We build special assembly machines to order, about twelve of this kind a year, each for a single customer. These customers press a metal disc into a small metal cup by hand, and want a rotary indexing assembly machine with a bowl feeder to do it.

1. The cup is 16 mm in diameter, 14 mm high and open at the top. Its bore takes a disc of 12 x 3 mm and starts with a lead-in 1 mm deep. Cup and disc together stay under 50 g. Both arrive loose.
2. Press the disc flush with the cup's rim, within 0.2 mm, with up to 3.5 kN.
3. Finish a part at least every 2.5 s.
4. Up to 5 kg of cups are tipped in at a time. One filling of discs lasts at least 20 minutes.
5. Check that both parts are there before pressing, and keep bad parts apart from good ones.
6. Good parts leave standing, in single file, 1.0 to 1.1 m above the floor, and reach at least 650 mm beyond the cabinet.
7. Floor space is 2.5 x 1.4 m with doors shut. The doorway is 2.2 m high.
8. Total mass is at most 600 kg, and the cabinet is pushed into place by hand. Its table takes 1,000 N from a fitter who leans on it.
9. Leave 650 mm clear above the table for setting, and keep dust off from above.
10. Supply is 230 V single phase, 1 kW at most, and air at 5 to 6 bar.
11. The customer's fence switch or light curtain guards the work area, and the machine runs only while that is closed. Both parts are refilled from outside. A stop cuts drive power and air, and nothing raised may drop.
12. We are a welding and machining shop. The hoist in the assembly bay lifts 100 kg.

# The design

**What 2.5 s and 3.5 kN ask**

1. **Time.** The longest chain of moves sets the pace. Unloading takes four lifts of 50 mm at 200 mm/s (1.0 s), two half turns at 450 degrees/s (0.8 s) and two jaw moves (0.2 s): 2.0 s. With about 0.2 s for the valves I plan on 2.2 s. Pressing takes 49.3 mm down and up at 100 mm/s, plus a 0.48 s step: 1.5 s.

2. **Load cases.** These are 3.5 kN at the punch (4.2 kN at 6 bar), 1,000 N on the table, 50 N of cups in the bowl, and a push of 300 N on the end of the outfeed.

**Six nests, and a dial that locks itself**

3. **Six stations.** Load cup, load disc, check both, press, unload, check empty. Four stations would leave no dwell for either check. Eight would leave two without work. The nests stand at radius 225, so they are 225 mm apart, beside a press 140 wide and columns 100 wide.

4. **Cam indexer.** The step never changes, so a servo's free positioning buys nothing, and it would have to hold the dial in dwell. A bought roller cam locks it. One step takes 270 degrees of the camshaft at 93 rpm: 0.48 s. Dial and nests have about 0.29 kg m2; at a peak of 25 rad/s2 they need 7.3 N m. The drive gives 24 N m before its input limiter slips. Near the dwell the cam multiplies torque, so a clutch under the dial lets go at 25 N m, or 110 N at a nest.

5. **The loose disc.** At 25 rad/s2 a nest sees over half a g. The disc therefore sits 1 mm deep in the cup's lead-in while it travels to the press.

**Keeping 3.5 kN out of the indexer**

6. **Anvil under the dial.** Without one, 3.5 kN at 225 mm puts 790 N m on the turret, whose bearings stand 96 mm apart: 8.2 kN on each. So a hardened anvil sits 0.15 mm under the dial, set by its thread. The force returns through bracket, upright and crown.

7. **Cylinder.** An 80 mm bore with a 25 mm through rod gives 2.2 kN at 5 bar, less 5% for seals. A 100 mm bore gives 7,363 mm2 x 0.5 x 0.95 = 3.5 kN. The punch stands 25 mm off the rod, so the ram runs on two rails. At 4.2 kN, 105 N m over blocks 50 mm apart is 1.05 kN a block, of 5.9 kN rated. A floating joint frees the rod from the rails.

**Two loose parts, two ways in**

8. **Cup bowl on its own stand.** Only 250 mm of table lie between the dial and the left edge, and the bowl is 390 across. The stand also lets rubber mounts keep its 50 Hz shake off the table. Three packs of four leaves, leaning 38 degrees, carry the bowl. I estimate 56 Hz, to be tuned by the number of leaves.

9. **Discs from behind.** A bought 200 mm bowl sits on a shelf behind the table, where it is filled from outside the fence.

10. **Tracks.** The cup track is 385 long and holds 24 cups, 53 s of work. Both tracks ride on leaves leaning 15 degrees, over solid feet: on rubber they would pitch and throw backward at the inlet. At the end of each queue an air slide takes one part at a time.

**Moving parts between fixed points**

11. **Common height.** Cups stand 190 above the table in shuttle, nest and belt, so one lift stroke serves them all. The jaws reach to 198, 2 mm over the nest, and hold the top 6 mm of the cup.

12. **Air, not electric axes.** Every reach, lift and swing has two fixed ends. A 16 mm cylinder gives 86 N at 5 bar; the reaching mass is about 1.2 kg. Profile rails guide, and shock absorbers with collars set both ends, keeping the pistons 2.5 mm off their caps. Jaws hold with 34 N. A 10 mm suction cup at 0.6 bar of vacuum holds 4.7 N, against 0.5 N for a part.

13. **Unloader.** A 60 mm arm swings a cup 120 mm from nest to belt. At twice its mean speed it carries 0.1 J; each absorber takes 0.3 J. The actuator pushes on with 0.85 N m / 27 mm = 31 N, so the other 0.2 J allow 6 mm of stroke; the absorber's own stroke has to be checked against that before release.

14. **Outfeed.** A 30 mm belt runs between aluminium sides. Its motor gives 2.5 N m on a 20 mm radius, 125 N of pull. The belt stands while a cup is set down. An air jet blows bad cups into a bin.

**Cabinet, table and hood**

15. **Table in two plates.** One 950 x 1,000 x 15 plate weighs 112 kg, too much for the hoist. Split at a seam, the pieces weigh 78 and 34 kg. Both are ground together and shimmed level on a welded frame of 40 mm tube.

16. **Castors and feet.** On an uneven floor three of the four castors carry the load. The cup feeder travels apart; its stand, base and step alone weigh 60 kg of the 455, which leaves 395 / 3 = 132 kg each, of 150 rated. Feet then lift the wheels 6 mm.

17. **Hood.** Four slotted posts carry a roof and a band of 6 mm acrylic, and the operator box, which hangs on the outside of its post. Below the band all sides stay open.

**Power, air and leads**

18. Mains and controls sit on the back of one plate behind locked doors, air and its two valve boards on its front. Tubes and leads rise through ten grommets beside the stations; nothing is wired to the dial. Valves with two solenoids stay put in a stop, and pilot checks hold the press, three lifts and both grippers. A vacuum check holds the disc, and a blow-off lets it go.

**Making twelve a year**

- Frame and stand: sawn tube and laser-cut plate, welded, then powder coated with threads masked.
- Doors, panels, boxes: laser-cut and folded, with no press tools.
- Columns and slides: 6061, milled or sawn from flat bar; the press frame is made the same way in S235.
- Nests, fingers, shuttles, cup and disc tracks: pre-hardened 42CrMo4, for wear.
- Punch and anvil: turned, with hardened faces.
- Bowl: 304 sheet, rolled and TIG-welded, then coated.
- Reject hood: nylon powder printing, since it is hollow and needed once a machine.
- Bought: indexer, motors, cylinders, rails, grippers, magnets, disc feeder, controls.

**Assembly and service**

1. Weld and coat the frame; fit castors, feet and the control plate; lay and shim the table.
2. Fit indexer, motor, belt and guard, then the dial with its nests.
3. Slide in the press, then the two loaders, built on the bench.
4. Fit tracks, disc feeder, unloader and conveyor, then sensors and hood.
5. Stand the cup feeder beside it, plug it in and tune it.
6. Ream dowel holes through both pieces with the screws tight. Such pairs aren't interchangeable; that is the price of ordinary drilling. The bought indexer isn't reamed: diamond pins clock it and the dial.
7. For a new belt, the drive loop's cover and the conveyor's front side come off; the bowl's cover comes off in halves with the bowl in place.

**Check against the brief**

- Parts (1): both sizes have their own track, shuttle and tool. Feeding is to be tested.
- Flush within 0.2 mm: to be tested; the stroke adjuster sets it.
- 3.5 kN: missed at 5 bar of supply, since it takes a full 5 bar at the cylinder, with nothing to spare. A booster ahead of the press's regulator must make up what is lost on the way; it uses more air. Its size and tank have to be worked out for about 120 l of free air a minute (two strokes of 0.36 l at 5 bar every 2.2 s), and so has a dump valve, since a stop must vent its outlet too.
- 2.5 s: 2.2 s by working, to be tested.
- 5 kg of cups: the load is carried; climbing from a full bowl is to be tested. Discs: about 750 x 2.2 s = 27 minutes, to be tested.
- Checks and rejects: provided by nest eyes, gripper switches, the press's position sensor and the jet; to be tested.
- Outfeed: height and reach are met, at 1,040 mm and 770 mm beyond the cabinet. Single file: the sides are 34 mm apart, so between them alone cups that back up could stand two abreast (2 x 16 = 32 mm). From just past the jet to the belt's end, guide strips narrow the lane to 20 mm, which lets only one through; to be tested.
- Space: met, at 2,190 x 1,225 mm and 1,930 mm high.
- Mass: 455 kg estimated, to be weighed. Pushing by hand: to be tested.
- Table: met. 1,000 N midway between pads 850 apart, spread over the width of the narrower plate, gives about 20 MPa and 0.75 mm. Leaning on one edge loads less of the width: a quarter of it alone would see 80 MPa, of S235's 235, and the cross rails close under the plate limit its sag.
- Clear height: met, at 730 mm under the band. Inside its post the operator box would leave only 270 mm over a width of 280, so it hangs on the other side, off the table and within the outfeed's 770 mm. Dust from above: met over the table by the roof, but missed over both bowls, which stand outside it. Each needs a light lid, and tuning with it on. Laid on loose, a lid would hop: the cup bowl's rim moves 0.37 mm up and down at 50 Hz, which is 3.7 g. How the lids are held, and still come off quickly for filling, has to be worked out.
- Supply: ratings add up to 200 + 25 + 250 + 90 + 60 + 120 = 745 W before losses, with VA counted as watts; draw to be tested.
- Guard and stop: two-channel inputs, contactors and a twin dump valve to cut drive power and air, and checked lifts are provided; to be tested. Refilling from outside: met, as both bowls stand clear of the table, the cups' by 35 mm and the discs' by 5 mm. Without checks on grippers and vacuum, a held cup or disc could fall, so they have them too. A part weighs 0.5 N: at a friction of 0.1 two jaws need 0.5 / (2 x 0.1) = 2.5 N of their 34 N, and the suction cup needs 0.5 N of its 4.7 N. Almost nine tenths may leak away before a part falls; how long that takes is to be tested.
- Hoist: met for the table, whose heavier plate weighs 78 kg, but missed for the welded frame. That has 13.9 m of tube at 3.35 kg/m (47 kg), its floor (13 kg), four side panels (15 kg), four corner plates of 220 x 220 x 16 (24 kg) and six pads (2 kg): 101 kg. It must be raised one end at a time, about 51 kg, and stand on blocks while castors and feet go in.

Weak spots I accept: the work area has no guard of its own. The long outfeed levers on its legs: 300 N at the end pulls the inner one up by 300 x 804 / 113.5 = 2.1 kN, before the conveyor's own weight. That leg's two M4 screws then see 120 MPa, where class 8.8 yields at 640, and the sides, with 3.5 mm of wall left at the outer leg's screw holes, 130 of 276.

Not accepted: an open drive loop on the belt, where 125 N can draw a finger in. A fixed cover of folded 1.5 mm sheet closes it and leaves 3.5 mm under the belt; it comes off for a new belt.

To the buyer: the model that follows doesn't have the press's booster and the bowls' lids yet. They hold up its release, and so does the check of the swing absorbers' stroke.

design.py (build123d, millimetres) builds the pieces and their assembly, and ends with product, the parts list, where each made piece names the folder of its shop programs. Its other words: bodies: what moves as one, the first standing still; joins: how the copies of a body hold; joints: a tree, each at 0 in the pose drawn; stops: copies that meet at the end of a range; couples: gears, screws, belts and cables; springs: their two ends; cables: drawn only; order: each copy with the way it comes from, and how far; show: about six seconds of the product at work; carries: the load of its use; yearly: how many are made in a year; spec: the ratings, loads, sizes and flows of such a product; drives: what moves each axis; tools: tool points with their payload; tolerances: datums, sizes and fits that matter, by piece. Part 1 of 6:

FILE: design.py
"""Six-station rotary indexing assembly machine with a bowl feeder: it presses a disc into a cup."""

import math
from collections import namedtuple

from build123d import *


UP, DOWN, RIGHT, LEFT, BACK, FRONT = (0, 0, 1), (0, 0, -1), (1, 0, 0), (-1, 0, 0), (0, 1, 0), (0, -1, 0)
ORIGIN = (0, 0, 0)
BOTH = (-1, 1)
CUT = Mode.SUBTRACT


def grid(xs, ys, zs):
    return [(x, y, z) for x in xs for y in ys for z in zs]


def pair(half, middle=0):
    return middle - half, middle + half


def polar(radius, angle, z=0):
    return radius * math.cos(math.radians(angle)), radius * math.sin(math.radians(angle)), z


def ring_of(radius, count, z=0, start=0):
    return [polar(radius, start + k * 360 / count, z) for k in range(count)]


def moved(place, points):
    return [tuple((place * Pos(p)).position) for p in points]


def level(points, z):
    return [(x, y, z) for x, y, _ in points]


def facing(at, way, x_dir=None):
    return Plane(at, x_dir=x_dir, z_dir=way).location


# ---- Metric threads: pitch, clearance hole, counterbore, head, key ----
PITCH = {3: 0.5, 4: 0.7, 5: 0.8, 6: 1, 8: 1.25, 10: 1.5, 12: 1.75, 16: 2, 20: 2.5}
CLEARANCE = {3: 3.4, 4: 4.5, 5: 5.5, 6: 6.6, 8: 9, 10: 11, 12: 13.5}
COUNTERBORE = {3: 6.5, 4: 8, 5: 10, 6: 11, 8: 15, 10: 18, 12: 20}
CAP_HEAD = {3: 5.5, 4: 7, 5: 8.5, 6: 10, 8: 13, 10: 16, 12: 18}
BUTTON_HEAD = {3: 5.7, 4: 7.6, 5: 9.5, 6: 10.5, 8: 14}
KEY = {3: 2.5, 4: 3, 5: 4, 6: 5, 8: 6, 10: 8, 12: 10}
HEAD_SINK = 0.5
LEAD_IN = 0.4
CLINCH_HOLE, RIVET_NUT = 5.4, {4: (6, 10), 6: (9, 14)}  # rivet nuts: hole, length

# ---- Workpieces ----
CUP_D, CUP_H, DISC_D, DISC_H = 16, 14, 12, 3
DISC_LEAD = 1
SEAT = 190  # cups stand this high above the deck in shuttle, nest and conveyor
STEP_DOWN = 0.4  # at each joint on the way there

# ---- Cabinet ----
WIDTH, DEPTH, DECK = 950, 1000, 850
DECK_T = 15
TUBE, TUBE_WALL, TUBE_R = 40, 3, 5
FRAME_LOW, FRAME_TOP = 120, DECK - DECK_T
OPENING_W, OPENING_H = WIDTH - 2 * TUBE, FRAME_TOP - FRAME_LOW - 2 * TUBE
SILL = FRAME_LOW + TUBE
CROSS_RAIL_Y, CONTROL_RAIL_Y = -36, 200
CORNER_PLATE, CORNER_PLATE_T, FOOT_INSET, CASTOR_INSET = 220, 16, 55, 150
CASTOR_H, CASTOR_TRAIL, WHEEL_D, WHEEL_W = 98, 28, 75, 32
FOOT_THREAD, FOOT_NUT_H = 16, 14.8
CASTOR_HOLES = grid(pair(40), pair(30), [0])
CASTOR_TURNS = (180, 270, 0, 90)
PAD, PAD_T = 70, 10
DECK_SCREWS = grid(pair((OPENING_W - PAD) / 2), pair((DEPTH - 2 * TUBE - PAD) / 2), [0])
DECK_SEAM, SEAM_GAP = -185, 0.6  # the table is two plates: the deck, and a wing that carries both vibrators and the disc station
SEAM_PADS, SEAM_HOLES = grid([DECK_SEAM], pair((DEPTH - 2 * TUBE - PAD) / 2), [0]), grid(pair(20), [0], [0])
SEAM_SCREWS = [p for at in SEAM_PADS for p in moved(Pos(at), SEAM_HOLES)]
SPARE_AT, SPARE_D = (250, -335, DECK), 25  # a cable hole that isn't used
FLOOR_T, FLOOR_W, FLOOR_D = 2, 894, 940
SHEET = 1.5
PANEL_SET_BACK = 2
PANEL_GAP, PANEL_PACKING = 1.5, (14, 120)  # all round a side panel; it is welded in on a packing strip at each edge, chosen to suit the weldment
SIDE_PANEL = ((DEPTH - 3 * TUBE) / 2 - 2 * PANEL_GAP, OPENING_H - 2 * PANEL_GAP, 20)
DOOR_W, DOOR_H, DOOR_D, DOOR_GAP, PIVOT_INSET = 428, 631, 21, 4.5, 12  # a shut door can be pushed 4.5 further, to release its catch
PIVOT_X, PIVOT_Y = OPENING_W / 2 - DOOR_GAP - PIVOT_INSET, DEPTH / 2 - PANEL_SET_BACK - PIVOT_INSET
PIVOT_SHOULDER, DOOR_WASHER = 4, 1.6
DOORS_AJAR, DOOR_OPEN = (13, 9, 0, 0), 110.4
CATCH_X, CATCH_Y, CATCH_H = 60, DEPTH / 2 - 31, 25  # push-to-open magnet catches
CATCH_HOLES = grid(pair(14), [0], [-CATCH_H])
LOCK_AT, LOCK_D, LOCK_L, LOCK_SQUARE = (DOOR_W / 2 - 140, DOOR_H / 2 - 30), 22, 30, 8  # the rear doors shut in the mains and take a key
LOCK_GRIP, LOCK_CAM, LOCK_CAM_T, DOOR_EARTH = TUBE - PANEL_SET_BACK, 45, 4, (45 - DOOR_W / 2, 200)
FAN_AT, FAN, FAN_T, FILTER_T, OUTLET_AT = (0, 395, 0), 120, 38, 10, (55, 190, 0)  # in through the floor, out through the service panel
FAN_HOLES = grid(pair(52.5), pair(52.5), [0])
FLOOR_EARTH, DECK_EARTH = (372, 330, 0), (372, 290, -DECK_T)
SERVICE_FRAME = facing((PANEL_SET_BACK - WIDTH / 2, (DEPTH - TUBE) / 4, SILL + OPENING_H / 2), RIGHT, BACK)  # the left rear panel
SERVICES = {"Mains inlet": (160, -200, 0), "Guard socket": (100, -200, 0), "Feeder socket": (40, -200, 0), "Air inlet": (-100, -109, 0)}
PLUG_L = 60
ISOLATOR_AT, ISOLATOR_SCREWS, ISOLATOR_L = (160, 180, 0), grid(pair(18), pair(18), [0]), 58
GLAND_D, GLAND_PITCH, LUG_R, LUG_T = 16, 1.5, 4, 1
GROMMET_D = 36
SMALL_PORT, SMALL_PORTS, BIG_PORT, BIG_PORTS = 4, ring_of(11.3, 12), 8, ring_of(4.5, 2)  # in a grommet's membrane

# ---- Hood: 30 x 30 profile with 8 mm slots ----
HOOD_TOP, BAND_RAIL = 1930, 1595
PROFILE, SLOT, SLOT_LIP, SLOT_DEPTH, SLOT_ROOM, PROFILE_CORE = 30, 8.2, 2.2, 9, 16.5, 6.75
POST_X, POST_Y, POST_L = (WIDTH - PROFILE) / 2, (DEPTH - PROFILE) / 2, HOOD_TOP - DECK
RAIL_LEVELS = (BAND_RAIL, HOOD_TOP - PROFILE / 2)
HOOD_SPANS = (WIDTH - 2 * PROFILE, DEPTH - 2 * PROFILE)
PANEL_T, PANEL_BITE = 6, 7.5  # 3 of play in length, for 0.9 of growth at 20 K; a rubber strip fills the slot beside the sheet
BAND_LOW = BAND_RAIL + PROFILE / 2 - SLOT_DEPTH
BAND_H = HOOD_TOP - PROFILE + PANEL_BITE - BAND_LOW
BRACKET, BRACKET_W, BRACKET_T, BRACKET_HOLE = 35, 28, 4, 20
BRACKET_PLACES = [Pos(sx * (POST_X - dx), sy * (POST_Y - dy)) * Rot(Z=90 + 90 * sx if dx else -90 * sy) for sx in BOTH for sy in BOTH for dx, dy in ((PROFILE / 2, 0), (0, PROFILE / 2))]

# ---- Operator box: its face lies in XY, seen from inside ----
BOX_W, BOX_H, BOX_D, BOX_Z = 280, 365, 80, 1305
BOX_T, BOX_BAR = 2.5, (20, 320, 6)  # 150 N on the free edge gives 110 MPa in the fold at the post
WINDOW_W, WINDOW_H, WINDOW_Y = 210, 150, 40
BUTTONS = [(k * 43, -108, 0) for k in range(-2, 3)]
LAMPS = [(-k * 22, 160, 0) for k in range(3)]
BUTTON_D, LAMP_D = 22, 12
SCREEN_STUDS = grid(pair(116), pair(60, WINDOW_Y), [0])
HANGER_Y, HANGER_HALF = -7, 142
BOX_HANGERS = grid([BOX_W / 2], pair(HANGER_HALF, HANGER_Y), [PROFILE / 2])
LID_D, LID_PLAY, LID_SCREW_X, LID_SCREW_Z = 22, 0.3, 110, 14
BOX_GLAND = (122, -BOX_H / 2, 44)

# ---- Dial and its drive: origin on the dial's axis, on the deck ----
DIAL_AT = (25, 0, DECK)
STATIONS, NEST_R, DIAL_D, DIAL_T, DIAL_LOW = 6, 225, 500, 15, 155
LIGHTENING_R, LIGHTENING_D = 140, 75
SPIGOT_D, HUB_SCREWS, HUB_DOWEL = 30, ring_of(35, 6), [polar(35, 30)]
NEST_L, NEST_W, NEST_BASE, NEST_BOSS, NEST_DEPTH = 36, 56, 8, 28, 6
NEST_H = SEAT + NEST_DEPTH - DIAL_LOW - DIAL_T
NEST_SCREWS, NEST_DOWELS = [(9, -21, 0), (-9, 21, 0)], [(9, 21, 0), (-9, -21, 0)]
NEST_PLACES = [Rot(Z=k * 360 / STATIONS) * Pos(NEST_R, 0) for k in range(STATIONS)]
INDEXER_HALF, INDEXER_FRONT, INDEXER_BACK, INDEXER_H = 75, -110, 60, 122
INDEXER_SCREWS, INDEXER_DOWELS = grid(pair(62), (-98, 48), [0]), [(-40, -98, 0), (40, 48, 0)]
DIAMOND_LAND, DIAMOND_ANGLE = 1, 60  # the bought indexer isn't reamed at assembly: diamond pins clock it and the dial
DIAMOND_PRESS = 0.02  # a p6 shank in an H7 hole
INDEXER_PIN_TIP, INDEXER_PIN_PLAY, HUB_PIN_TIP, HUB_PIN_PLAY = 11, 0.05, 8, 0.02
CAM_Y, SHAFT_Z, CAM_SHAFT_D, CAM_BEARING_X = -60, 70, 20, 55
TURRET_HUB, FOLLOWER_D, FOLLOWER_TIP = 24, 14, 37
TURRET_BEARINGS, INDEXER_NECK, CLUTCH_D = (12, 108), 130, 100  # an overload clutch carries the dial
MOTOR_Y, MOTOR_FACE, MOTOR_SHAFT_D, MOTOR_FOOT_T = 140, 72, 18, 12
MOTOR_SCREWS = grid((5, 55), pair(56, MOTOR_Y), [0])
DIAL_MOTOR_GLAND = (-160, -67, 0)
PULLEY_D, PULLEY_X, BELT_W, BELT_T = 62.5, 100, 15, 2.5  # 40 teeth, 5M
GUARD_FACE, GUARD_L, GUARD_H, GUARD_D, GUARD_Y = 118, 290, 112, 40, 40
GUARD_SCREWS = grid([GUARD_FACE - 24], pair(50, GUARD_Y), [0])
GUARD_BACK, GUARD_BACK_SCREWS = (20, 115), grid([INDEXER_HALF], [38], (20, 100))
FLAG_X, FLAG_T, FLAG_HUB, FLAG_R = (-92, -108), 8, 18, 27
FLAG_LAGS = (25, 0)  # in mid-dwell both face their switches; the stop flag has come 20 degrees before, for the brake
SWITCH_POST_AT, SWITCH_POST_W, SWITCH_POST_T = (sum(FLAG_X) / 2, CAM_Y - 42, 0), 36, 12
SWITCH_POST_SCREWS = grid(pair(10), [0], [0])
INDEX_POST_AT, INDEX_POST = (-24, -125, 0), (90, 20, 150)
INDEX_POST_SCREWS = grid(pair(30), [0], [0])
INDEX_ANGLE_X, INDEX_ANGLE_W, INDEX_ANGLE_Z, INDEX_TAB, INDEX_SWITCH = -31, 28, (10, 132), 51, 40
INDEX_EYE, INDEX_HOLE = (INDEX_POST_AT[0] + INDEX_ANGLE_X, INDEX_POST_AT[1] - INDEX_POST[1] / 2 - INDEX_SWITCH), 4  # a sight hole at each station, outside the lightening holes
INDEX_ANGLE_SCREWS = (20, 100)
SWITCH_L = 36
POLE_AT, POLE_D, POLE_L, POLE_BASE_D, POLE_BASE_T, POLE_BOSS, POLE_BASE_H = (112.5, -255, 0), 12, 228, 55, 6, 28, 38
POLE_SCREWS = ring_of(20.5, 2)
POLE_ARM_Z, POLE_ARM_T, POLE_REACH = 214, 12, 60
POLES = {"nest empty": (Pos(POLE_AT), SEAT + CUP_H + 4), "nest loaded": (Rot(Z=180) * Pos(POLE_AT), SEAT + CUP_H + 8)}  # place, height of the eye

# ---- Transfer units: origin at the pick point on the deck, +X to the dial, the column at -Y ----
REACH, LIFT, RESERVE = 75, 50, 2.5  # shock absorbers with stop collars set both ends; the piston stays this far off its caps
REACH_STROKE, LIFT_STROKE = (round(travel + 2 * RESERVE) for travel in (REACH, LIFT))
PICK_R = NEST_R + REACH
CUP_STATION, DISC_STATION, PRESS_STATION = 240, 180, 60
CUP_COLUMN, DISC_COLUMN = 315, 370
PLATE_T, GUIDE_H, GRIPPER_HALF = 12, 13, 12
SLIDE_FACE = -GRIPPER_HALF
CARRIAGE_FACE = SLIDE_FACE - PLATE_T - GUIDE_H
BEAM_FACE = CARRIAGE_FACE - PLATE_T - GUIDE_H
COLUMN_W, COLUMN_T, COLUMN_X = 100, 15, 8
COLUMN_FACE = BEAM_FACE - PLATE_T - COLUMN_T
FOOT_T, FOOT_REACH, GUSSET_T, GUSSET_LOW, GUSSET_TOP, GUSSET_DROP = 12, 60, 15, 55, 10, 50
FOOT_SCREWS, FOOT_DOWELS = grid(pair(37), (-16, -46), [0]), grid(pair(20), [-31], [0])
COLUMN_ROOTS, GUSSET_ROOTS = grid(pair(35), [COLUMN_T / 2], [0]), grid([0], (-18, -40), [0])
COLUMN_DOWELS = grid(pair(18), [COLUMN_T / 2], [0])
BEAM_H, BEAM_TAIL, BEAM_NOSE = 70, -68, 135
HEAD_SCREWS, HEAD_DOWELS = grid(pair(27), [0], pair(25)), grid(pair(35), [0], [-12])
RAIL_W, RAIL_H, RAIL_PITCH, RAIL_SINK = 12, 8, 25, 4.5  # MGN12 profile rail
BLOCK_L, BLOCK_W, BLOCK_HOLE, BLOCK_THREAD, BLOCK_SINK = 45, 27, 10, 3.5, 3.1
REACH_RAIL, LIFT_RAIL, PRESS_RAIL = 195, 100, 170
REACH_RAIL_X, REACH_BLOCKS = 33.5, pair(30)
CARRIAGE_HALF, CARRIAGE_TOP, CARRIAGE_ARM_LOW, CARRIAGE_STEM, CARRIAGE_LOW = 54, 44, -30, 30, -75
LIFT_RAIL_Z = -21
SLIDE_W, SLIDE_H, ROD_GAP = 60, 52, 14
SLIDE_EAR, LIFT_STOP_X, LIFT_STOP_Z, LIFT_STOP_LEG = (49, 10), 41, (-60, -38), (16, 10)  # the lower stop of a lift
LIFT_STOP_SCREWS, STOP_BOSS, ABSORBER_L = grid([23], [0], pair(5, sum(LIFT_STOP_Z) / 2)), 9, 43
TOOL_SCREWS = grid(pair(8), [0], [0])
MOUNT_W, MOUNT_T, MOUNT_H, MOUNT_BOSS, MOUNT_OFFSET = 70, 10, 35, 32, PLATE_T + GUIDE_H
MOUNT_SCREWS, ABSORBER_X, NOSE_WALL = grid(pair(24), [-MOUNT_OFFSET], [0]), 25, 4
PEN_DEAD, PEN_CAP, PEN_PISTON, PEN_ROD_OUT, JOINT_L = 47, 18, 12, 26, 31
GRIPPER_TOP, GRIPPER_LOW, JAW_IN, JAW_OUT, JAW_END, JAW_STROKE = 26, -14, 10.5, 15.5, -29, 3
GRIPPER_PORTS = grid(pair(7), [GRIPPER_HALF], [18])
FINGER_T, FINGER_TIP, FINGER_SCREWS = 4, -36, (-19.5, -25.5)
SUCKER_SHELF, SUCKER_PAD = (-30, -20), 6
CLIP_RING, CLIP_X, CLIP_DROP = (34, 0, 11), 8 - COLUMN_W / 2, 115  # hose clips

# ---- Escapements: origin at the pick point, the shuttle moves along +X ----
SHUTTLE_STROKE = 20
TABLE_LOW, TABLE_TOP, TABLE_Y, TABLE_W = 157, 180, -7, 32
TABLE_TAIL, TABLE_NOSE, SHUTTLE_NOSE, SHUTTLE_EDGE = -52, 14, -8, 8.5
TABLE_SCREWS, SHUTTLE_SCREWS = grid([4], pair(9, TABLE_Y), [0]), grid((-46, -31), [-16], [0])
TABLE_PORTS = grid([TABLE_TAIL], pair(8, TABLE_Y), [6])
ESCAPEMENT_POST = (-28, 12)
ESCAPEMENT_ROOTS = grid(pair(11, sum(ESCAPEMENT_POST) / 2), [TABLE_Y], [0])
DISC_SEAT = SEAT + CUP_H - DISC_LEAD
SHUTTLE_LIP, SHUTTLE_FLARE, SHUTTLE_EYE = 0.5, 0.6, (-SHUTTLE_STROKE, TABLE_Y - TABLE_W / 2, SEAT + 2.5 - TABLE_TOP)

# ---- Tracks and their vibrators: origin under the track, +Y away from the dial ----
LEAN = 15
VIBRATOR_Y = 130
TRACK_START, TRACK_L, TRACK_W, TRACK_LOW, TRACK_TOP, TRACK_GROOVE = 9.5, 385, 32, 176, 198, 17
TRACK_SCREWS, STRIP_W = grid([0], (-8, 48), [0]), 7.8
STRIP_SCREWS = [20 + 115 * k for k in range(4)]
TRACK_SENSOR_Y = 330
DISC_TRACK_W, DISC_TRACK_L, DISC_GROOVE, DISC_COVER_T = 28, 450, (DISC_D + 0.5, DISC_H + 0.6), 6  # the discs' track, behind the columns
DISC_RISE = round(DISC_SEAT + STEP_DOWN + DISC_GROOVE[1] - TRACK_TOP)
DISC_COVER_SCREWS, DISC_WINDOWS = grid(pair(10), [15 + 140 * k for k in range(4)], [0]), ((85, 120), (225, 120), (390, 80))  # windows: middle, length
# A vibrator is bolted to the deck through solid feet: on soft ones it would pitch, and throw backward at its inlet.
TRACK_FOOT_D, TRACK_FOOT_H, TRACK_FEET = 25, 20, grid(pair(35), pair(30), [0])
VIBRATOR_PLATE, VIBRATOR_PLATE_T = (98, 88), 10
VIBRATOR_W, VIBRATOR_SHOULDER, VIBRATOR_TOP, VIBRATOR_WELL = 58, 98, 122, 92
VIBRATOR_ROOTS, SMALL_MAGNET_SCREWS, SMALL_MAGNET_Y = grid(pair(15), (-28, 28), [0]), grid(pair(22), [0], [0]), 12
SMALL_LEAF_T, SMALL_LEAF_L, SMALL_LEAF_HOLES, SMALL_CLAMP = 0.8, 71, (20, 25), (21, 3)  # 3 to 3.4 kg on 360 N/mm ring at 55 to 52 Hz
SMALL_LEAF_Z, SMALL_LEAF_Y, SADDLE_LOW = 136, (-30, 66), 150
SIDE_COVER_SCREWS = grid([0], (-20, 42), [104])
MAGNET_GAP, SMALL_ARMATURE_T = 0.8, 10

# ---- Bowl feeder: origin on its axis, on the stand ----
STAND, STAND_H, STAND_TOP_T, STAND_PAD_T = 430, 700, 6, 16
OUTLET_Y = 552
BIG_MOUNT_D, RUBBER_H, BIG_MOUNTS = 40, 20, ring_of(125, 3)
BASE_D, BASE_T, STEP_T = 320, 45, 10
STEP_TOP = RUBBER_H + BASE_T + STEP_T
TOP_PLATE_D, TOP_PLATE_T, BOWL_LOW = 296, 15, 258
COVER_D, COVER_WINDOW = 304, (277, 317, 82, 98)
COVER_MIDDLES, COVER_SWEEP, COVER_SCREW_SWEEP = (295, 115), 178, 130  # two half shells, which come off sideways with the bowl in place
COVER_SCREW_ANGLES, STEP_D = [pair(COVER_SCREW_SWEEP / 2, middle) for middle in COVER_MIDDLES], COVER_D - 2 * SHEET
BOWL_LEAN = 38  # a throw of 25 degrees at the upper spiral: at 0.15 degrees of twist cups climb 70 to 95 mm/s, oily or dry
PACK_R, PACK_Z, PACK_ANGLES = 108, (STEP_TOP + BOWL_LOW - TOP_PLATE_T) / 2, (30, 150, 270)
LEAF_L, LEAF_W, LEAF_T, LEAF_HOLES, LEAVES, SHIM_T, CLAMP_L, CLAMP_T = 105, 55, 1.6, (15, 43), 4, 0.5, 19, 6
LEAF_WAIST, LEAF_WAIST_R = 12, 30  # the waist lets a leaning leaf give edgewise as the bowl twists
PACK_T = LEAVES * LEAF_T + (LEAVES - 1) * SHIM_T  # 14 kg and 0.23 kg m2 on 39 and 0.5 ring at about 56 Hz; tuned by the number of leaves
SPRING_BLOCK_H, SPRING_BLOCK_Y, SPRING_BLOCK_ROOTS = 55, (-34, 6), grid(pair(17), [-14], [0])
PACK_PLACES = [Rot(Z=angle) * Pos(PACK_R, 0, PACK_Z) for angle in PACK_ANGLES]
MAGNET_PLACE, MAGNET_W, MAGNET_L, MAGNET_H, MAGNET_Z = Rot(Z=90) * Pos(75, 22), 66, 49, 60, 175
MAGNET_STAND_ROOTS, MAGNET_SCREWS = grid(pair(20), [-18], [0]), grid([0], [0], pair(18))
ARMATURE_T = 18
ARMATURE_ROOTS = grid(pair(20), [-MAGNET_L - MAGNET_GAP - ARMATURE_T / 2], [0])
BOWL_D, BOWL_TOP, PAN_D, BOWL_STEP, BOWL_T, BOWL_FLOOR_T = 390, 402, 320, 299, 2, 3
BOWL_PIN = [(0, -30, 0)]
FEEDER_EARTH, BRAID_EARTH = (45, 0, 0), (45, -20, 0)
CONE_D, CONE_H, CONE_RIM = 268, 20, 6
OUTLET_ANGLE, OUTLET_Z = CUP_STATION - 180, DECK + SEAT + 2 * STEP_DOWN - STAND_H
WALL_R, PAN_R = BOWL_D / 2 - BOWL_T, PAN_D / 2 - BOWL_T
SPIRAL_W, SPIRAL_T, SPIRAL_SWEEP, SPIRAL_SUNK, SELECTOR_SWEEP = 22, 2, 300, 18, 40
SPIRAL_END = OUTLET_ANGLE + SELECTOR_SWEEP
SPIRAL_START = SPIRAL_END + SPIRAL_SWEEP
FENCE_R, FENCE_L, FENCE_H = PAN_R - SPIRAL_W - BOWL_T, 104, 14
LEDGE, SCALLOP_R, SCALLOP_PITCH, WIPER_GAP = 10.5, 5, 3.8, CUP_H + 0.7
CHUTE_W, CHUTE_H, CHUTE_L = 22.5, 12, OUTLET_Y - TRACK_START - TRACK_L - 2
OUTLET_R = WALL_R + 0.5 + SHEET - CHUTE_W / 2
OUTLET_WINDOW = (OUTLET_ANGLE - 30, OUTLET_ANGLE, OUTLET_Z - SHEET, OUTLET_Z + 18)

# ---- Disc feeder: a bought bowl feeder on a shelf behind the deck, filled from outside the guard; origin on its axis, on the shelf ----
DISC_BOWL_D, DISC_BOWL_Z, DISC_LEDGE, DISC_BOWL_Y = 200, (160, 215), 13, 605  # 750 discs, for 27 minutes
DISC_DRIVE_D, DISC_DRIVE_FEET, DISC_DRIVE_GLAND = 170, ring_of(60, 3, start=90), polar(87, -45, 45)
FEEDER_SHELF_Y, FEEDER_SHELF_T, FEEDER_SHELF_SCREWS, FEEDER_SHELF_EARTH = (-205, 85), 15, grid(pair(60), (-190, -160), [0]), (25, -190, 0)
DISC_OUTLET_R, DISC_OUTLET_Z = DISC_BOWL_D / 2 - BOWL_T - DISC_LEDGE / 2, DISC_SEAT + 2 * STEP_DOWN - FEEDER_SHELF_T
DISC_TRACK_START = TRACK_START - (CUP_D - DISC_D) / 2
DISC_CHUTE_L = DISC_BOWL_Y - DISC_TRACK_START - DISC_TRACK_L - 2

# ---- Press: origin on the deck under the upright's inner face, +X outward ----
UPRIGHT_R, PRESS_W, PRESS_T, PRESS_H = 340, 140, 20, 365
PRESS_FOOT, PRESS_FOOT_T = (-70, 120), 16
CROWN, BRACE_LOW, BRACE_Y = (-150, 65), 95, (PRESS_W - PRESS_T) / 2
PRESS_SCREWS, PRESS_DOWELS = grid([-50], pair(50), [0]) + grid([85], pair(28), [0]), grid([-22], pair(50), [0])
UPRIGHT_ENDS = grid([PRESS_T / 2], (-36, 0, 36), [0])
BRACE_ROOTS, BRACE_TOP, BRACE_TIES = (50, 95), 48, (55, 165, 275)
ANVIL_T, ANVIL_NOSE, ANVIL_HEEL, ANVIL_THROAT = 30, -135, -65, 100  # its bracket
ANVIL_H, ANVIL_TIES, ANVIL_ROOT = 119, (30, 65, 100), [(-40, 0, 0)]
ANVIL_D, ANVIL_HEAD, ANVIL_THREAD, ANVIL_STUD, ANVIL_GAP = 24, 10, 12, 28, 0.15  # the gap to the dial is set by the thread
PRESS_AXIS, PRESS_BODY, PRESS_BODY_H, PRESS_STROKE = -90, 114, 115, 50
PRESS_ROD_D, PRESS_CYLINDER_SCREWS = 25, grid(pair(44.5), pair(44.5), [0])  # ISO 21287, size 100
PRESS_PORTS = grid([0], [PRESS_BODY / 2], (11, PRESS_BODY_H - 10))
PRESS_RAIL_Y, PRESS_RAIL_Z, RAM_Z, RAM_BLOCKS = 30, 270, 297, pair(25)
RAM_W, RAM_H, RAM_T, NOSE_W, NOSE_Z, NOSE_TIES = 94, 100, 16, 32, (-17, 33), (-4, 20)
RAM_FACE, PUNCH_X = -GUIDE_H - RAM_T, NEST_R - UPRIGHT_R
PRESS_TRAVEL, PRESS_GIVE = 49.3, ANVIL_GAP + 0.15  # the stroke as the adjuster is set; under load the dial sinks onto the anvil and the frame opens
PUNCH_L = round(RAM_Z + NOSE_Z[0] - PRESS_TRAVEL - SEAT - CUP_H + PRESS_GIVE, 1)
# A floating joint frees the rod from the rails. The punch stands 25 off the rod: 4.2 kN give 1.05 kN on each block, which is rated 5.9.
PRESS_ROD_OUT, RAM_JOINT_D = 10, 32
RAM_JOINT_L = PRESS_H + PRESS_T - PRESS_ROD_OUT - RAM_Z - NOSE_Z[1]

# ---- Unloader: axes as on a transfer unit ----
UNLOADER_AT = (306, 3, DECK)
BACK_PLATE_W, BACK_PLATE_T, BACK_PLATE_LOW = 82, 20, -220
SWING_AT, SWING_R, SWING_START = (-39, 8, 0), 60, math.degrees(math.atan2(4, 3))
SHELF, SWING_PAD, ROTARY_D, ROTARY_H = (-20, -12), 8, 42, 29
ROTARY_SCREWS, ROTARY_PORTS = ring_of(15, 3, start=90), grid([-9], pair(8), [ROTARY_H])
ARM_W, ARM_Z, ARM_UPRIGHT = 28, (-34, -22), 12
SWING_PLACE, SHELF_R = Pos(SWING_AT) * Rot(Z=SWING_START - 90), 20.5
STOP_R, STOP_EAR, STOP_Z, SWING_ABSORBER_L = 27, (21, 27), sum(SHELF) / 2, 21
BIN, BIN_AT = (86, 110, 95), (343, -168, DECK)

# ---- Conveyor: origin in the middle of its inner roller ----
BAND_W, BAND_T, ROLLER_D, ROLLER_W = 30, 1.5, 30, 32
ROLLER_Z = SEAT - BAND_T - ROLLER_D / 2
CONVEYOR_AT, CONVEYOR_L, ROLLER_COVER = (322, -72, DECK + ROLLER_Z), 906, 17
SIDE_T, SIDE_Z, SIDE_END, REJECT_GAP = 8, (-17.5, 22.5), 856, (30, 60)
BED_W, BED_Z, BED_ENDS, BED_SCREW_Z = 34, (-5, ROLLER_D / 2), (20, CONVEYOR_L - 20), 5
CONVEYOR_HALF = BED_W / 2 + SIDE_T
BED_SCREWS = [158 + 224 * k for k in range(4)]
TIE_X, CHEEK_X, TWIN_Z = UNLOADER_AT[0] - CARRIAGE_FACE + BACK_PLATE_T + COLUMN_T / 2 - CONVEYOR_AT[0], 872, pair(5, BED_SCREW_Z)
LEG_T, NOZZLE_X, AXLE_RECESS = 16, sum(REJECT_GAP) / 2, 2
LEGS = ((102, 0), (-11.5, 5))  # x, and how deep the screws' heads are let in; 300 N on the tail pull the inner one up by 2.3 kN
BELT_EYE = (22, -CONVEYOR_HALF, SEAT + 2.5 - ROLLER_Z)  # sees a cup where it is set down
REJECT_HOOD, REJECT_WALL, REJECT_LIP, REJECT_SCREWS = (58, 38), 3, (25, -5), grid(pair(24, NOZZLE_X), [0], [-10])  # reach and top
LEG_SCREWS = grid([0], pair(CONVEYOR_HALF - SIDE_T / 2), [0])
DRIVE_X, DRIVE_Z, DRIVE_D, SNUB_X, HANGER_W, HANGER_LOW = 230, -97.5, 40, 29, 92, -143.5
SNUB_Z, HANGER_TIES = -ROLLER_D - BAND_T, pair(30)
LOOP_COVER, LOOP_COVER_TOP, LOOP_LIP = (HANGER_W + 5, 143, 50), -3, 17  # closes the belt's drive loop, and leaves 3.5 under the belt
LOOP_SCREWS = grid(pair(30, DRIVE_X), [0], [-10])
LANE_W, LANE_T, LANE_ENDS, LANE_SCREWS = 20, 3, (64, CONVEYOR_L), [80 + 255 * k for k in range(4)]  # past the jet, strips keep the cups in single file
GEARHEAD, GEARHEAD_OFFSET, GEARHEAD_L, GEARHEAD_BOSS, GEARHEAD_SHAFT = 80, 15, 53, 34, 32  # a 4GN gearhead: 5.5 holes on a 94 circle, 10 mm shaft with a flat
GEARHEAD_SCREWS = moved(Pos(0, GEARHEAD_OFFSET), ring_of(47, 4, start=45))
MOTOR_GLAND = (-GEARHEAD / 2 - 1, GEARHEAD_OFFSET, -100)
BEARING_D, BEARING_W, AXLE_D = 22, 7, 8  # 608
BEARING_SEAT = BEARING_D - 0.01  # J7 to K7

# ---- Control plate: its face lies in XY, the electrics on the -Z side and the air on the +Z side ----
CONTROL_PACKING = 4  # room to slide it in; packed under the top rail with shims to suit the weldment
CONTROL_W, CONTROL_H, CONTROL_D, CONTROL_T = 780, OPENING_H - FLOOR_T - CONTROL_PACKING, 34, 2
CONTROL_SCREW_X, CONTROL_SCREW_Z = 330, 20
CABLE_WINDOW = (640, 36, 268)  # length, width, height
DIN_L, DIN_ROWS, DUCT_ROWS, ROW_SCREWS = 700, (195, 15, -165), (110, -75, -255), (-330, -150, 150, 330)
DUCT_SLOTS = range(-325, 326, 25)
BOARDS_AT, BOARD, BOARD_T, STANDOFF = grid(pair(230), [90], [0]), (106, 56), 1.6, 8
BOARD_HOLES = grid(pair(48), pair(23), [0])
BOARD_POLES, POLE_PITCH, TERMINAL_Y, TERMINAL_H = 16, 5.08, 22, 10.2
HOSES = ("disc reach", "disc lift", "disc escapement", "suction", "reject jet", "cup reach", "cup lift", "cup gripper", "cup escapement", "unloader lift", "unloader swing", "unloader gripper", "press")
VALVES, VALVE_PITCH, ISLAND_AT = 12, 16, (0, 62, 0)
CHECKED_VALVES = (1, 3, 5, 6, 8, 10, 11)  # of the three lifts, the suction cup, both grippers and the press
ISLAND_SCREWS, ISLAND_FOOT = grid(pair(108), pair(25), [0]), 6
EARTH_BAR_AT, EARTH_BAR_T, EARTH_BAR_SCREWS, EARTH_WAYS = (370, 195, 0), 8, grid([0], pair(58), [0]), grid([0], range(-45, 46, 10), [0])
AIR_UNIT_AT, AIR_UNIT_SCREWS = (-250, -110, 0), grid(pair(40), [55], [0])
Device = namedtuple("Device", "size row places bought grams finish")
DEVICES = {
    "Terminal strip": Device((600, 46, 40), 0, [0], "terminal strip, 115 spring terminals 2.5 mm2 with earth terminals", 900, "grey plastic"),
    "Fibre amplifier": Device((10, 60, 33), 0, [310, 321, 332, 343], "fibre-optic sensor amplifier 24 V", 25, "black plastic"),
    "Residual current breaker": Device((36, 84, 68), 2, [-250], "residual current breaker 230 V 16 A 30 mA", 220, "white plastic"),
    "Breaker": Device((18, 84, 68), 2, [-200, -175, -150], "circuit breaker (fuse) 230 V C6", 110, "white plastic"),
    "Power supply": Device((40, 120, 110), 2, [-100], "power supply 230 V to 24 V 5 A 120 W", 600, "dark grey plastic"),
    "Safety relay": Device((22.5, 100, 112), 2, [-50], "two-channel safety relay 24 V with manual reset", 200, "yellow plastic"),
    "Contactor": Device((45, 78, 86), 2, [0, 50], "contactor 230 V 9 A, coil 24 V", 320, "dark grey plastic"),
    "Feeder controller": Device((60, 120, 100), 2, [115, 182, 249, 316], "vibratory feeder controller 230 V 4 A, 40 to 70 Hz", 700, "light grey plastic"),
    "PLC": Device((260, 90, 83), 1, [-190], "PLC 24 V, 40 inputs and 40 transistor outputs in two groups", 1100, "dark grey plastic"),
    "Inverter": Device((68, 128, 110), 1, [25], "inverter 230 V 0.4 kW 2.5 A with brake output", 800, "light grey plastic"),
    "Speed controller": Device((45, 90, 80), 1, [125], "speed controller 230 V 25 W with start input and electronic brake", 250, "black plastic"),
}

# ---- Where the stations stand ----
DIAL_FRAME = Pos(DIAL_AT)
CUP_FRAME, DISC_FRAME = (DIAL_FRAME * Rot(Z=angle - 180) * Pos(-PICK_R, 0) for angle in (CUP_STATION, DISC_STATION))
ESCAPEMENT_FRAMES = (CUP_FRAME, DISC_FRAME)
TRACK_FRAME = CUP_FRAME * Pos(-SHUTTLE_STROKE, VIBRATOR_Y)
DISC_TRACK_FRAME = DISC_FRAME * Pos(-SHUTTLE_STROKE, VIBRATOR_Y + DISC_TRACK_START - TRACK_START, DISC_RISE)
DISC_BOWL_FRAME = DISC_FRAME * Pos(DISC_OUTLET_R - SHUTTLE_STROKE, DISC_BOWL_Y, FEEDER_SHELF_T)
BOWL_FRAME = Pos(level(moved(CUP_FRAME, [(-SHUTTLE_STROKE - OUTLET_R, OUTLET_Y, 0)]), STAND_H)[0])
PRESS_FRAME = DIAL_FRAME * Rot(Z=PRESS_STATION) * Pos(UPRIGHT_R, 0)
UNLOADER_FRAME = Pos(UNLOADER_AT) * Rot(Z=90)
CONVEYOR_FRAME = Pos(CONVEYOR_AT)
UNLOADER_FACE = CARRIAGE_FACE - BACK_PLATE_T - COLUMN_T
FOOT_FRAMES = (CUP_FRAME * Pos(COLUMN_X, COLUMN_FACE), DISC_FRAME * Pos(COLUMN_X, COLUMN_FACE), UNLOADER_FRAME * Pos(0, UNLOADER_FACE))
LEG_ROOTS = grid([0], pair(10), [0])
CLIP_PLACE, BACK_CLIP_PLACE = facing((CLIP_X, 0, 0), FRONT, LEFT), facing((33, 0, -170), BACK, RIGHT)
HOSE_DROP, BACK_HOSE_DROP = (level(moved(place, [CLIP_RING]), 0)[0] for place in (Pos(COLUMN_X, COLUMN_FACE) * CLIP_PLACE, Pos(0, CARRIAGE_FACE) * BACK_CLIP_PLACE))  # grommets
GROMMETS = {"cup": moved(CUP_FRAME, [HOSE_DROP])[0], "disc": moved(DISC_FRAME, [HOSE_DROP])[0], "track": (-228, -345, DECK), "sensor": (85, -290, DECK), "box": (400, -365, DECK),
            "unloader": moved(UNLOADER_FRAME, [BACK_HOSE_DROP])[0], "press": moved(PRESS_FRAME, [(60, 105, 0)])[0], "motor": (-225, 60, DECK), "disc track": (-365, 50, DECK), "rear": (-70, 340, DECK)}


# ==== Features ====

Drilled = namedtuple("Drilled", "kind at way d depth through head pitch")
HOLES = []


def block(xs, ys, zs, mode=Mode.ADD):
    with Locations((min(xs), min(ys), min(zs))):
        Box(abs(xs[1] - xs[0]), abs(ys[1] - ys[0]), abs(zs[1] - zs[0]), align=Align.MIN, mode=mode)


def boss(points, way, d, length, mode=Mode.ADD):
    """A round that stands on each point, along way."""
    with Locations([facing(p, way) for p in points]):
        Cylinder(d / 2, length, align=(Align.CENTER, Align.CENTER, Align.MIN), mode=mode)


def bore(points, way, d, depth):
    """A round hole into the face that looks along way."""
    boss(points, -Vector(way), d, depth, CUT)


def mouth(points, way, d, wide):
    """A 90 degree lead-in or countersink on a hole."""
    with Locations([facing(p, way) for p in points]):
        Cone(d / 2, wide / 2, (wide - d) / 2, align=(Align.CENTER, Align.CENTER, Align.MAX), mode=CUT)


def prism(plane, corners, length, mode=Mode.ADD):
    with BuildSketch(plane) as outline:
        Polygon(*corners, align=None)
    extrude(outline.sketch, length, dir=plane.z_dir, mode=mode)


def turned(profile, mode=Mode.ADD):
    """A profile of (radius, z) revolved about Z."""
    with BuildSketch(Plane.XZ) as outline:
        Polygon(*profile, align=None)
    revolve(outline.sketch, Axis.Z, mode=mode)


def hexagon(flats, zs, mode=Mode.ADD):
    with BuildSketch(Plane.XY.offset(zs[0])) as outline:
        RegularPolygon(flats / 2, 6, major_radius=False)
    extrude(outline.sketch, zs[1] - zs[0], mode=mode)


def note(kind, points, way, d, depth, through=True, head=None, pitch=None):
    HOLES.extend(Drilled(kind, tuple(p), tuple(way), d, depth, through, head, pitch) for p in points)


def drilled(points, way, d, depth):
    bore(points, way, d, depth)
    note("drill", points, way, d, depth)


def clearance(points, way, size, depth):
    drilled(points, way, CLEARANCE[size], depth)


def stepped(points, way, d, depth, head):
    bore(points, way, d, depth)
    bore(points, way, *head)
    note("counterbore", points, way, d, depth, head=head)


def counterbored(points, way, size, depth):
    stepped(points, way, CLEARANCE[size], depth, (COUNTERBORE[size], size + HEAD_SINK))


def countersunk(points, way, size, depth):
    bore(points, way, CLEARANCE[size], depth)
    mouth(points, way, CLEARANCE[size], 2.24 * size)
    note("countersink", points, way, CLEARANCE[size], depth, head=(2.24 * size, 0))


def for_rivet_nuts(points, way, size):
    d = RIVET_NUT[size][0]
    bore(points, way, d, TUBE_WALL)
    mouth(points, way, d, d + 1)
    note("countersink", points, way, d, TUBE_WALL, head=(d + 1, 0))


def for_block_screws(points, way, depth):
    stepped(points, way, CLEARANCE[3], depth, (COUNTERBORE[3], BLOCK_SINK))


def tapped(points, way, size, depth, through=False, pitch=None):
    """Threaded to depth; a blind hole is drilled three pitches deeper."""
    pitch = pitch or PITCH[size]
    bore(points, way, size, depth)
    if not through:
        bore(points, way, size - pitch, depth + 3 * pitch)
    note("tap", points, way, size, depth, through, pitch=pitch)


def chamfered(points, way, d):
    mouth(points, way, d, d + 2 * LEAD_IN)
    note("chamfer", points, way, d, 0, head=(d + 2 * LEAD_IN, 0))


def reamed(points, way, d, depth, lead_in=True):
    """Where the shaft carries the lead-in, the hole has none."""
    bore(points, way, d, depth)
    if lead_in:
        mouth(points, way, d, d + 2 * LEAD_IN)
    note("ream", points, way, d, depth, head=(d + 2 * LEAD_IN, 0) if lead_in else None)


def folded(length, width, depth, t, sides=(0, 90, 180, 270)):
    """A sheet in XY with edges folded up at one thickness of radius; corners between two folds stay open."""
    inset = [2 * t * (angle in sides) for angle in (0, 90, 180, 270)]
    xs, ys = (-length / 2 + inset[2], length / 2 - inset[0]), (-width / 2 + inset[3], width / 2 - inset[1])
    block(xs, ys, (0, t))
    for angle in sides:
        out = Vector(polar(1, angle))
        edge, run = (length / 2, ys) if angle % 180 == 0 else (width / 2, xs)
        start = Vector(0, sum(run) / 2, 0) if angle % 180 == 0 else Vector(sum(run) / 2, 0, 0)
        with BuildSketch(Plane(start, x_dir=out, z_dir=out.cross(Vector(UP)))) as flange:
            with Locations((edge - 2 * t, 2 * t)):
                Circle(2 * t)
                Circle(t, mode=CUT)
                Rectangle(2 * t, 2 * t, align=(Align.MIN, Align.MAX), mode=Mode.INTERSECT)
            with Locations((edge, 2 * t)):
                Rectangle(t, depth - 2 * t, align=(Align.MAX, Align.MIN))
        extrude(flange.sketch, (run[1] - run[0]) / 2, both=True)


def rolled(d, t, zs, window=None):
    """A strip rolled into a ring; window: first and last angle, lower and upper edge."""
    turned([(d / 2 - t, zs[0]), (d / 2, zs[0]), (d / 2, zs[1]), (d / 2 - t, zs[1])])
    if window:
        first, last, low, high = window
        prism(Plane.XY.offset(low), [(0, 0), polar(d, first)[:2], polar(d, last)[:2]], high - low, CUT)


def sector(first, last, mode=Mode.ADD):
    """A wedge in a sketch, wider than the bowl."""
    Polygon((0, 0), polar(BOWL_D, first)[:2], polar(BOWL_D, last)[:2], align=None, mode=mode)


def belt_line(wheels, grow):
    """The closed line round wheels (x, y, radius), anticlockwise; a wheel outside the loop has a negative radius."""
    runs = []
    for (x0, y0, r0), (x1, y1, r1) in zip(wheels, wheels[1:] + wheels[:1]):
        angle = math.atan2(y1 - y0, x1 - x0) - math.asin((r1 - r0) / math.hypot(x1 - x0, y1 - y0))
        out = Vector(math.sin(angle), -math.cos(angle))
        runs.append((Vector(x0, y0) + out * (r0 + grow), Vector(x1, y1) + out * (r1 + grow)))
    edges = []
    for (a, b), (c, _) in zip(runs, runs[1:] + runs[:1]):
        edges += [Edge.make_line(a, b), Edge.make_tangent_arc(b, b - a, c)]
    return Wire(edges)


def threads(points, way, d, depth, male=False, pitch=None):
    """Threads of a bought part, from the face that looks along way."""
    return [{"male": male, "d": d, "pitch": pitch or PITCH[d], "from": list(p), "to": list(Vector(p) - Vector(way) * depth)} for p in points]


# ==== Standard parts ====


def shank(d, top, length):
    tip = min(0.12 * d, 0.6)
    return [(d / 2, top), (d / 2, tip - length), (d / 2 - tip, -length), (0, -length)]


def make_screw(d, length):  # ISO 4762
    head = CAP_HEAD[d] / 2
    with BuildPart() as part:
        turned([(0, d), (0.9 * head, d), (head, 0.9 * d), (head, 0), *shank(d, 0, length)])
        hexagon(KEY[d], (0.45 * d, d), CUT)
    return part.part


def make_button_screw(d, length):  # ISO 7380
    head, high = BUTTON_HEAD[d] / 2, 0.55 * d
    with BuildPart() as part:
        turned([(0, high), (0.4 * head, high), (0.7 * head, 0.72 * high), (0.9 * head, 0.4 * high), (head, 0.15 * high), (head, 0), *shank(d, 0, length)])
        hexagon(0.6 * d, (0.4 * high, high), CUT)
    return part.part


def make_countersunk_screw(d, length):  # ISO 10642
    with BuildPart() as part:
        turned([(0, 0), (1.12 * d, 0), *shank(d, -0.62 * d, length)])
        hexagon(0.6 * d, (-0.44 * d, 0), CUT)
    return part.part


def make_set_screw(d, length):  # ISO 4026
    with BuildPart() as part:
        turned([(0, 0), *shank(d, 0, length)])
        hexagon(d / 2, (-0.39 * length, 0), CUT)
    return part.part


def make_shoulder_screw(length):  # ISO 7379, 8 mm shoulder and M6 thread
    with BuildPart() as part:
        turned([(0, 5.5), (5.7, 5.5), (6.2, 5), (6.2, 0), (3.99, 0), (3.99, -length), *shank(6, -length, length + 8)])
        hexagon(4, (2.5, 5.5), CUT)
    return part.part


def make_dowel(d, length):  # ISO 2338
    with BuildPart() as part:
        boss([ORIGIN], UP, d, length)
        chamfer(part.edges().filter_by(GeomType.CIRCLE), d / 10)
    return part.part


def make_diamond_pin(d, length, tip, play):  # its tip at the origin; it gives along x
    r, slope = (d - play) / 2, math.tan(math.radians(DIAMOND_ANGLE / 2))
    apex = r + DIAMOND_LAND / 2 / slope
    with BuildPart() as part:
        turned([(0, 0), (r - d / 10, 0), (r, d / 10), (r, length - d / 10), (0, length - d / 10)])
        prism(Plane.XY, [(apex * slope, 0), (0, apex), (-apex * slope, 0), (0, -apex)], length, Mode.INTERSECT)
        with Locations((0, 0, tip)):
            add(make_dowel(d + DIAMOND_PRESS, length - tip))
    return part.part


def make_nut(d, flats, high):
    corner = flats / math.sqrt(3)
    edge = min(high / 5, corner - flats / 2)
    with BuildPart() as part:
        hexagon(flats, (0, high))
        turned([(d / 2, 0), (flats / 2, 0), (corner + 0.1, edge), (corner + 0.1, high - edge), (flats / 2, high), (d / 2, high)], Mode.INTERSECT)
    return part.part


def make_ring(inside, outside, high):  # washers, shims and bearing rings
    with BuildPart() as part:
        boss([ORIGIN], UP, outside, high)
        boss([ORIGIN], UP, inside, high, CUT)
    return part.part


def make_clinch_nut():
    with BuildPart() as part:
        turned([(2, -0.9), (2.7, -0.9), (2.7, 0), (3.95, 0), (3.95, 2), (2, 2)])
    return part.part


def make_stud():
    with BuildPart() as part:
        turned([(0, 0), (2, 0), (2, 9.5), (1.5, 10), (0, 10)])
    return part.part


def make_gland():
    with BuildPart() as part:
        turned([(5.5, -8), (8, -8), (8, 0), (7.6, 3.5), (7.6, 5.5), (10.6, 5.5), (10.6, 19), (7.6, 25), (5.5, 25)])
        hexagon(19, (0, 3.5))
        boss([ORIGIN], UP, 11, 25, CUT)
    return part.part


def make_rivet_nut(d):  # flush head; drawn before it is upset
    hole, length = RIVET_NUT[d]
    with BuildPart() as part:
        turned([(d / 2, 0), (hole / 2 + 0.5, 0), (hole / 2, -0.5), (hole / 2, -length), (d / 2, -length)])
    return part.part


def make_panel_plug(pins):  # pins in a keyed collar and terminals behind, for an M16 hole
    with BuildPart() as part:
        turned([(0, -24), (6.5, -24), (6.5, -8), (GLAND_D / 2, -8), (GLAND_D / 2, 0), (10.5, 0), (10.5, 3), (9.5, 3), (9.5, 22), (8, 22), (8, 8), (0, 8)])
        boss(ring_of(4, pins, 8), UP, 2, 10)
        block((6.5, 8.5), pair(1), (8, 22))
    return part.part


def make_feeder_socket():  # sleeves in a keyed insert and terminals behind, for an M16 hole
    with BuildPart() as part:
        turned([(0, -24), (6.5, -24), (6.5, -8), (GLAND_D / 2, -8), (GLAND_D / 2, 0), (10.5, 0), (10.5, 3), (9.5, 3), (9.5, 22), (0, 22)])
        bore(ring_of(4, 3, 22), UP, 2, 12)
        block((7.5, 10), pair(1), (8, 22), CUT)
    return part.part


def make_feeder_plug():  # with a coupling ring and a cord grip; origin as on its socket
    with BuildPart() as part:
        turned([(0, 22), (9.5, 22), (9.5, 6), (12.5, 6), (12.5, 26), (10, 28), (10, PLUG_L - 12), (6.5, PLUG_L), (0, PLUG_L)])
        boss(ring_of(4, 3, 22), DOWN, 2, 10)
        block((7.6, 10), pair(0.9), (9, 22))
        bore([(0, 0, PLUG_L)], UP, 8, 20)
    return part.part

def make_air_inlet():  # an 8 mm push-in socket at each end, for an M16 hole
    with BuildPart() as part:
        hexagon(19, (0, 5))
        turned([(0, -20), (7, -20), (7, -8), (GLAND_D / 2, -8), (GLAND_D / 2, 0), (7, 5), (7, 12), (0, 12)])
        bore([(0, 0, 12)], UP, 6, 32)
        bore([(0, 0, 12)], UP, 8, 12)
        bore([(0, 0, -20)], DOWN, 8, 12)
    return part.part


def make_main_switch():  # for four-hole front mounting, 36 x 36
    with BuildPart() as part:
        block(pair(24), pair(24), (0, ISOLATOR_L))
        boss([ORIGIN], DOWN, 6, 12)
        bore(ISOLATOR_SCREWS, DOWN, 4, 10)
    return part.part


def make_switch_handle():
    with BuildPart() as part:
        block(pair(32), pair(32), (0, 4))
        fillet(part.edges().filter_by(Axis.Z), 5)
        boss([(0, 0, 4)], UP, 38, 10)
        block(pair(18), pair(5), (14, 28))
        bore([(8, 5, 21)], BACK, 7, 10)  # for a padlock
        bore([ORIGIN], DOWN, 6.1, 12)
        bore(ISOLATOR_SCREWS, DOWN, CLEARANCE[4], 4)
    return part.part


def make_grommet():  # its lower lip springs out under the deck; a port keeps its skin until a lead goes through, and all are drawn pierced
    r = GROMMET_D / 2
    with BuildPart() as part:
        turned([(r - 2, -DECK_T - 3), (r - 0.5, -DECK_T - 3), (r + 0.8, -DECK_T), (r, -DECK_T), (r, 0), (r + 4, 0), (r + 3, 2), (0, 2), (0, -1), (r - 2, -1)])
        bore(level(SMALL_PORTS, 2), UP, SMALL_PORT, 3)
        bore(level(BIG_PORTS, 2), UP, BIG_PORT, 3)
    return part.part


def make_blind_grommet():
    r = SPARE_D / 2
    with BuildPart() as part:
        turned([(r - 2, -DECK_T - 3), (r - 0.5, -DECK_T - 3), (r + 0.8, -DECK_T), (r, -DECK_T), (r, 0), (r + 3, 0), (r + 2, 1.5), (0, 1.5), (0, -1), (r - 2, -1)])
    return part.part


def make_hose_clip():  # a ring on a tab; its screw at the origin
    with BuildPart() as part:
        block((-6, CLIP_RING[0] - 9), pair(5), (0, 2))
        for d, mode in ((31, Mode.ADD), (27, CUT)):
            boss([Vector(CLIP_RING) + Vector(0, -5, 0)], BACK, d, 10, mode)
        bore([ORIGIN], DOWN, CLEARANCE[4], 2)
    return part.part


def make_swing_absorber():  # M4 x 0.5, its plunger pressed in to the stop collar at z = 0
    with BuildPart() as part:
        turned([(0, 0), (1.5, 0), *shank(4, -0.5, SWING_ABSORBER_L)])
        block(pair(0.3), pair(2), (-SWING_ABSORBER_L, 1 - SWING_ABSORBER_L), CUT)
    return part.part


def make_throttle(hose):
    k = hose / 4
    with BuildPart() as part:
        turned([(k * r, k * z) for r, z in [(0, -4), (2.5, -4), (2.5, 0), (4, 0), (4, 11), (1.5, 11), (1.5, 13), (2.5, 13), (2.5, 16), (0, 16)]])
        boss([(0, 0, 6 * k)], RIGHT, 7.5 * k, 13 * k)
        bore([(13 * k, 0, 6 * k)], RIGHT, hose, 8 * k)
        bore([(13 * k, 0, 6 * k)], RIGHT, 2 * k, 13 * k)
        bore([(0, 0, -4 * k)], DOWN, 2.5 * k, 11.5 * k)
    return part.part


def make_proximity_switch():  # M8 x 1, sensing face at z = 0
    with BuildPart() as part:
        turned([(0, 0), (3.5, 0), (4, -0.5), (4, 4 - SWITCH_L), (2.5, 4 - SWITCH_L), (2.5, -SWITCH_L), (0, -SWITCH_L)])
    return part.part


def make_fibre_head():
    with BuildPart() as part:
        boss([ORIGIN], DOWN, 4, 6)
        hexagon(7, (0, 2.5))
        boss([(0, 0, 2.5)], UP, 3, 5)
    return part.part


def make_rubber_mount(d, thread):
    with BuildPart() as part:
        turned([(0, 0), (d / 2, 0), (d / 2, 2), (d / 2 - 1.5, RUBBER_H / 2), (d / 2, RUBBER_H - 2), (d / 2, RUBBER_H), (0, RUBBER_H)])
        boss([(0, 0, RUBBER_H)], UP, thread, thread + 2)
        bore([ORIGIN], DOWN, thread, thread + 5)
    return part.part


def rail_holes(length):
    count = int((length - 15) // RAIL_PITCH) + 1
    return [((k - (count - 1) / 2) * RAIL_PITCH, 0, 0) for k in range(count)]


def make_rail(length):
    with BuildPart() as part:
        block(pair(length / 2), pair(RAIL_W / 2), (0, RAIL_H))
        for side in BOTH:
            block(pair(length / 2), (side * (RAIL_W / 2 - 1), side * RAIL_W), (5, 6.5), CUT)
        bore(level(rail_holes(length), RAIL_H), UP, 3.5, RAIL_H)
        bore(level(rail_holes(length), RAIL_H), UP, 6, RAIL_SINK)
    return part.part


BLOCK_HOLES = grid(pair(BLOCK_HOLE), pair(BLOCK_HOLE), [GUIDE_H])


def make_rail_block():
    with BuildPart() as part:
        block(pair(BLOCK_L / 2), pair(BLOCK_W / 2), (3, GUIDE_H - 0.5))
        block(pair(16), pair(BLOCK_W / 2), (3, GUIDE_H))
        block(pair(BLOCK_L), pair(RAIL_W / 2 + 0.03), (0, RAIL_H + 0.03), CUT)
        for side in BOTH:
            block(pair(BLOCK_L / 2), (side * (RAIL_W / 2 - 0.97), side * (RAIL_W / 2 + 1)), (5.03, 6.47))
        bore(BLOCK_HOLES, UP, 3, BLOCK_THREAD + 1)
    return part.part


def pen_ports(stroke):
    return grid([0], [10], (PEN_CAP / 2, PEN_DEAD + stroke - 8))


def make_pen_cylinder(stroke):  # 16 mm bore, M10 x 1 nose, its rod leaves toward -Z
    length = PEN_DEAD + stroke
    with BuildPart() as part:
        boss([ORIGIN], DOWN, 10, 8)
        boss([ORIGIN], UP, 18, length)
        block(pair(10), pair(10), (0, PEN_CAP))
        block(pair(10), pair(10), (length - 16, length))
        chamfer(part.edges().filter_by(Axis.Z).filter_by(lambda e: abs(e.center().X) > 9.5), 2.5)
        for z in (PEN_CAP + 3, length - 31):  # reed switches
            block(pair(2.5), (8.5, 13), (z, z + 12))
        boss([(0, 0, PEN_CAP)], UP, 16, PEN_PISTON + stroke, CUT)
        boss([(0, 0, -8)], UP, 5.06, PEN_CAP + 8, CUT)
        bore(pen_ports(stroke), BACK, 5, 5)
        for (x, y, z), way in zip(pen_ports(stroke), (UP, DOWN)):  # air passages
            boss([(x, y - 5, z)], way, 1.6, 10, CUT)
    return part.part


def make_pen_rod(stroke):  # drawn in
    top = PEN_CAP + stroke
    with BuildPart() as part:
        turned([(0, top + PEN_PISTON), (7.97, top + PEN_PISTON), (7.97, top), *shank(5, top, PEN_ROD_OUT)])
    return part.part


def make_floating_joint():
    with BuildPart() as part:
        turned([(0, JOINT_L), (5, JOINT_L), (5, 19), (7, 19), (8, 18), (8, 6), (7, 5), (5, 5), (5, 0), *shank(5, 0, 8)])
        hexagon(11, (0, 4))
        bore([(0, 0, JOINT_L)], UP, 5, 12)
    return part.part


def make_ram_joint():  # its face on the ram at z = 0
    r = RAM_JOINT_D / 2
    with BuildPart() as part:
        turned([(0, 0), (r - 1, 0), (r, 1), (r, RAM_JOINT_L - 12), (r - 3, RAM_JOINT_L - 9), (6, RAM_JOINT_L - 9), (6, RAM_JOINT_L + 17), (5, RAM_JOINT_L + 18), (0, RAM_JOINT_L + 18)])
        hexagon(22, (RAM_JOINT_L - 8, RAM_JOINT_L))
        bore([ORIGIN], DOWN, 12, 22)
    return part.part


def make_shock_absorber():  # M8 x 1, its plunger pressed in to the stop collar at z = 0
    with BuildPart() as part:
        turned([(0, 0), (3, 0), (3, 5), (4, 5), (4, ABSORBER_L - 5), (3, ABSORBER_L - 5), (3, ABSORBER_L), (0, ABSORBER_L)])
    return part.part
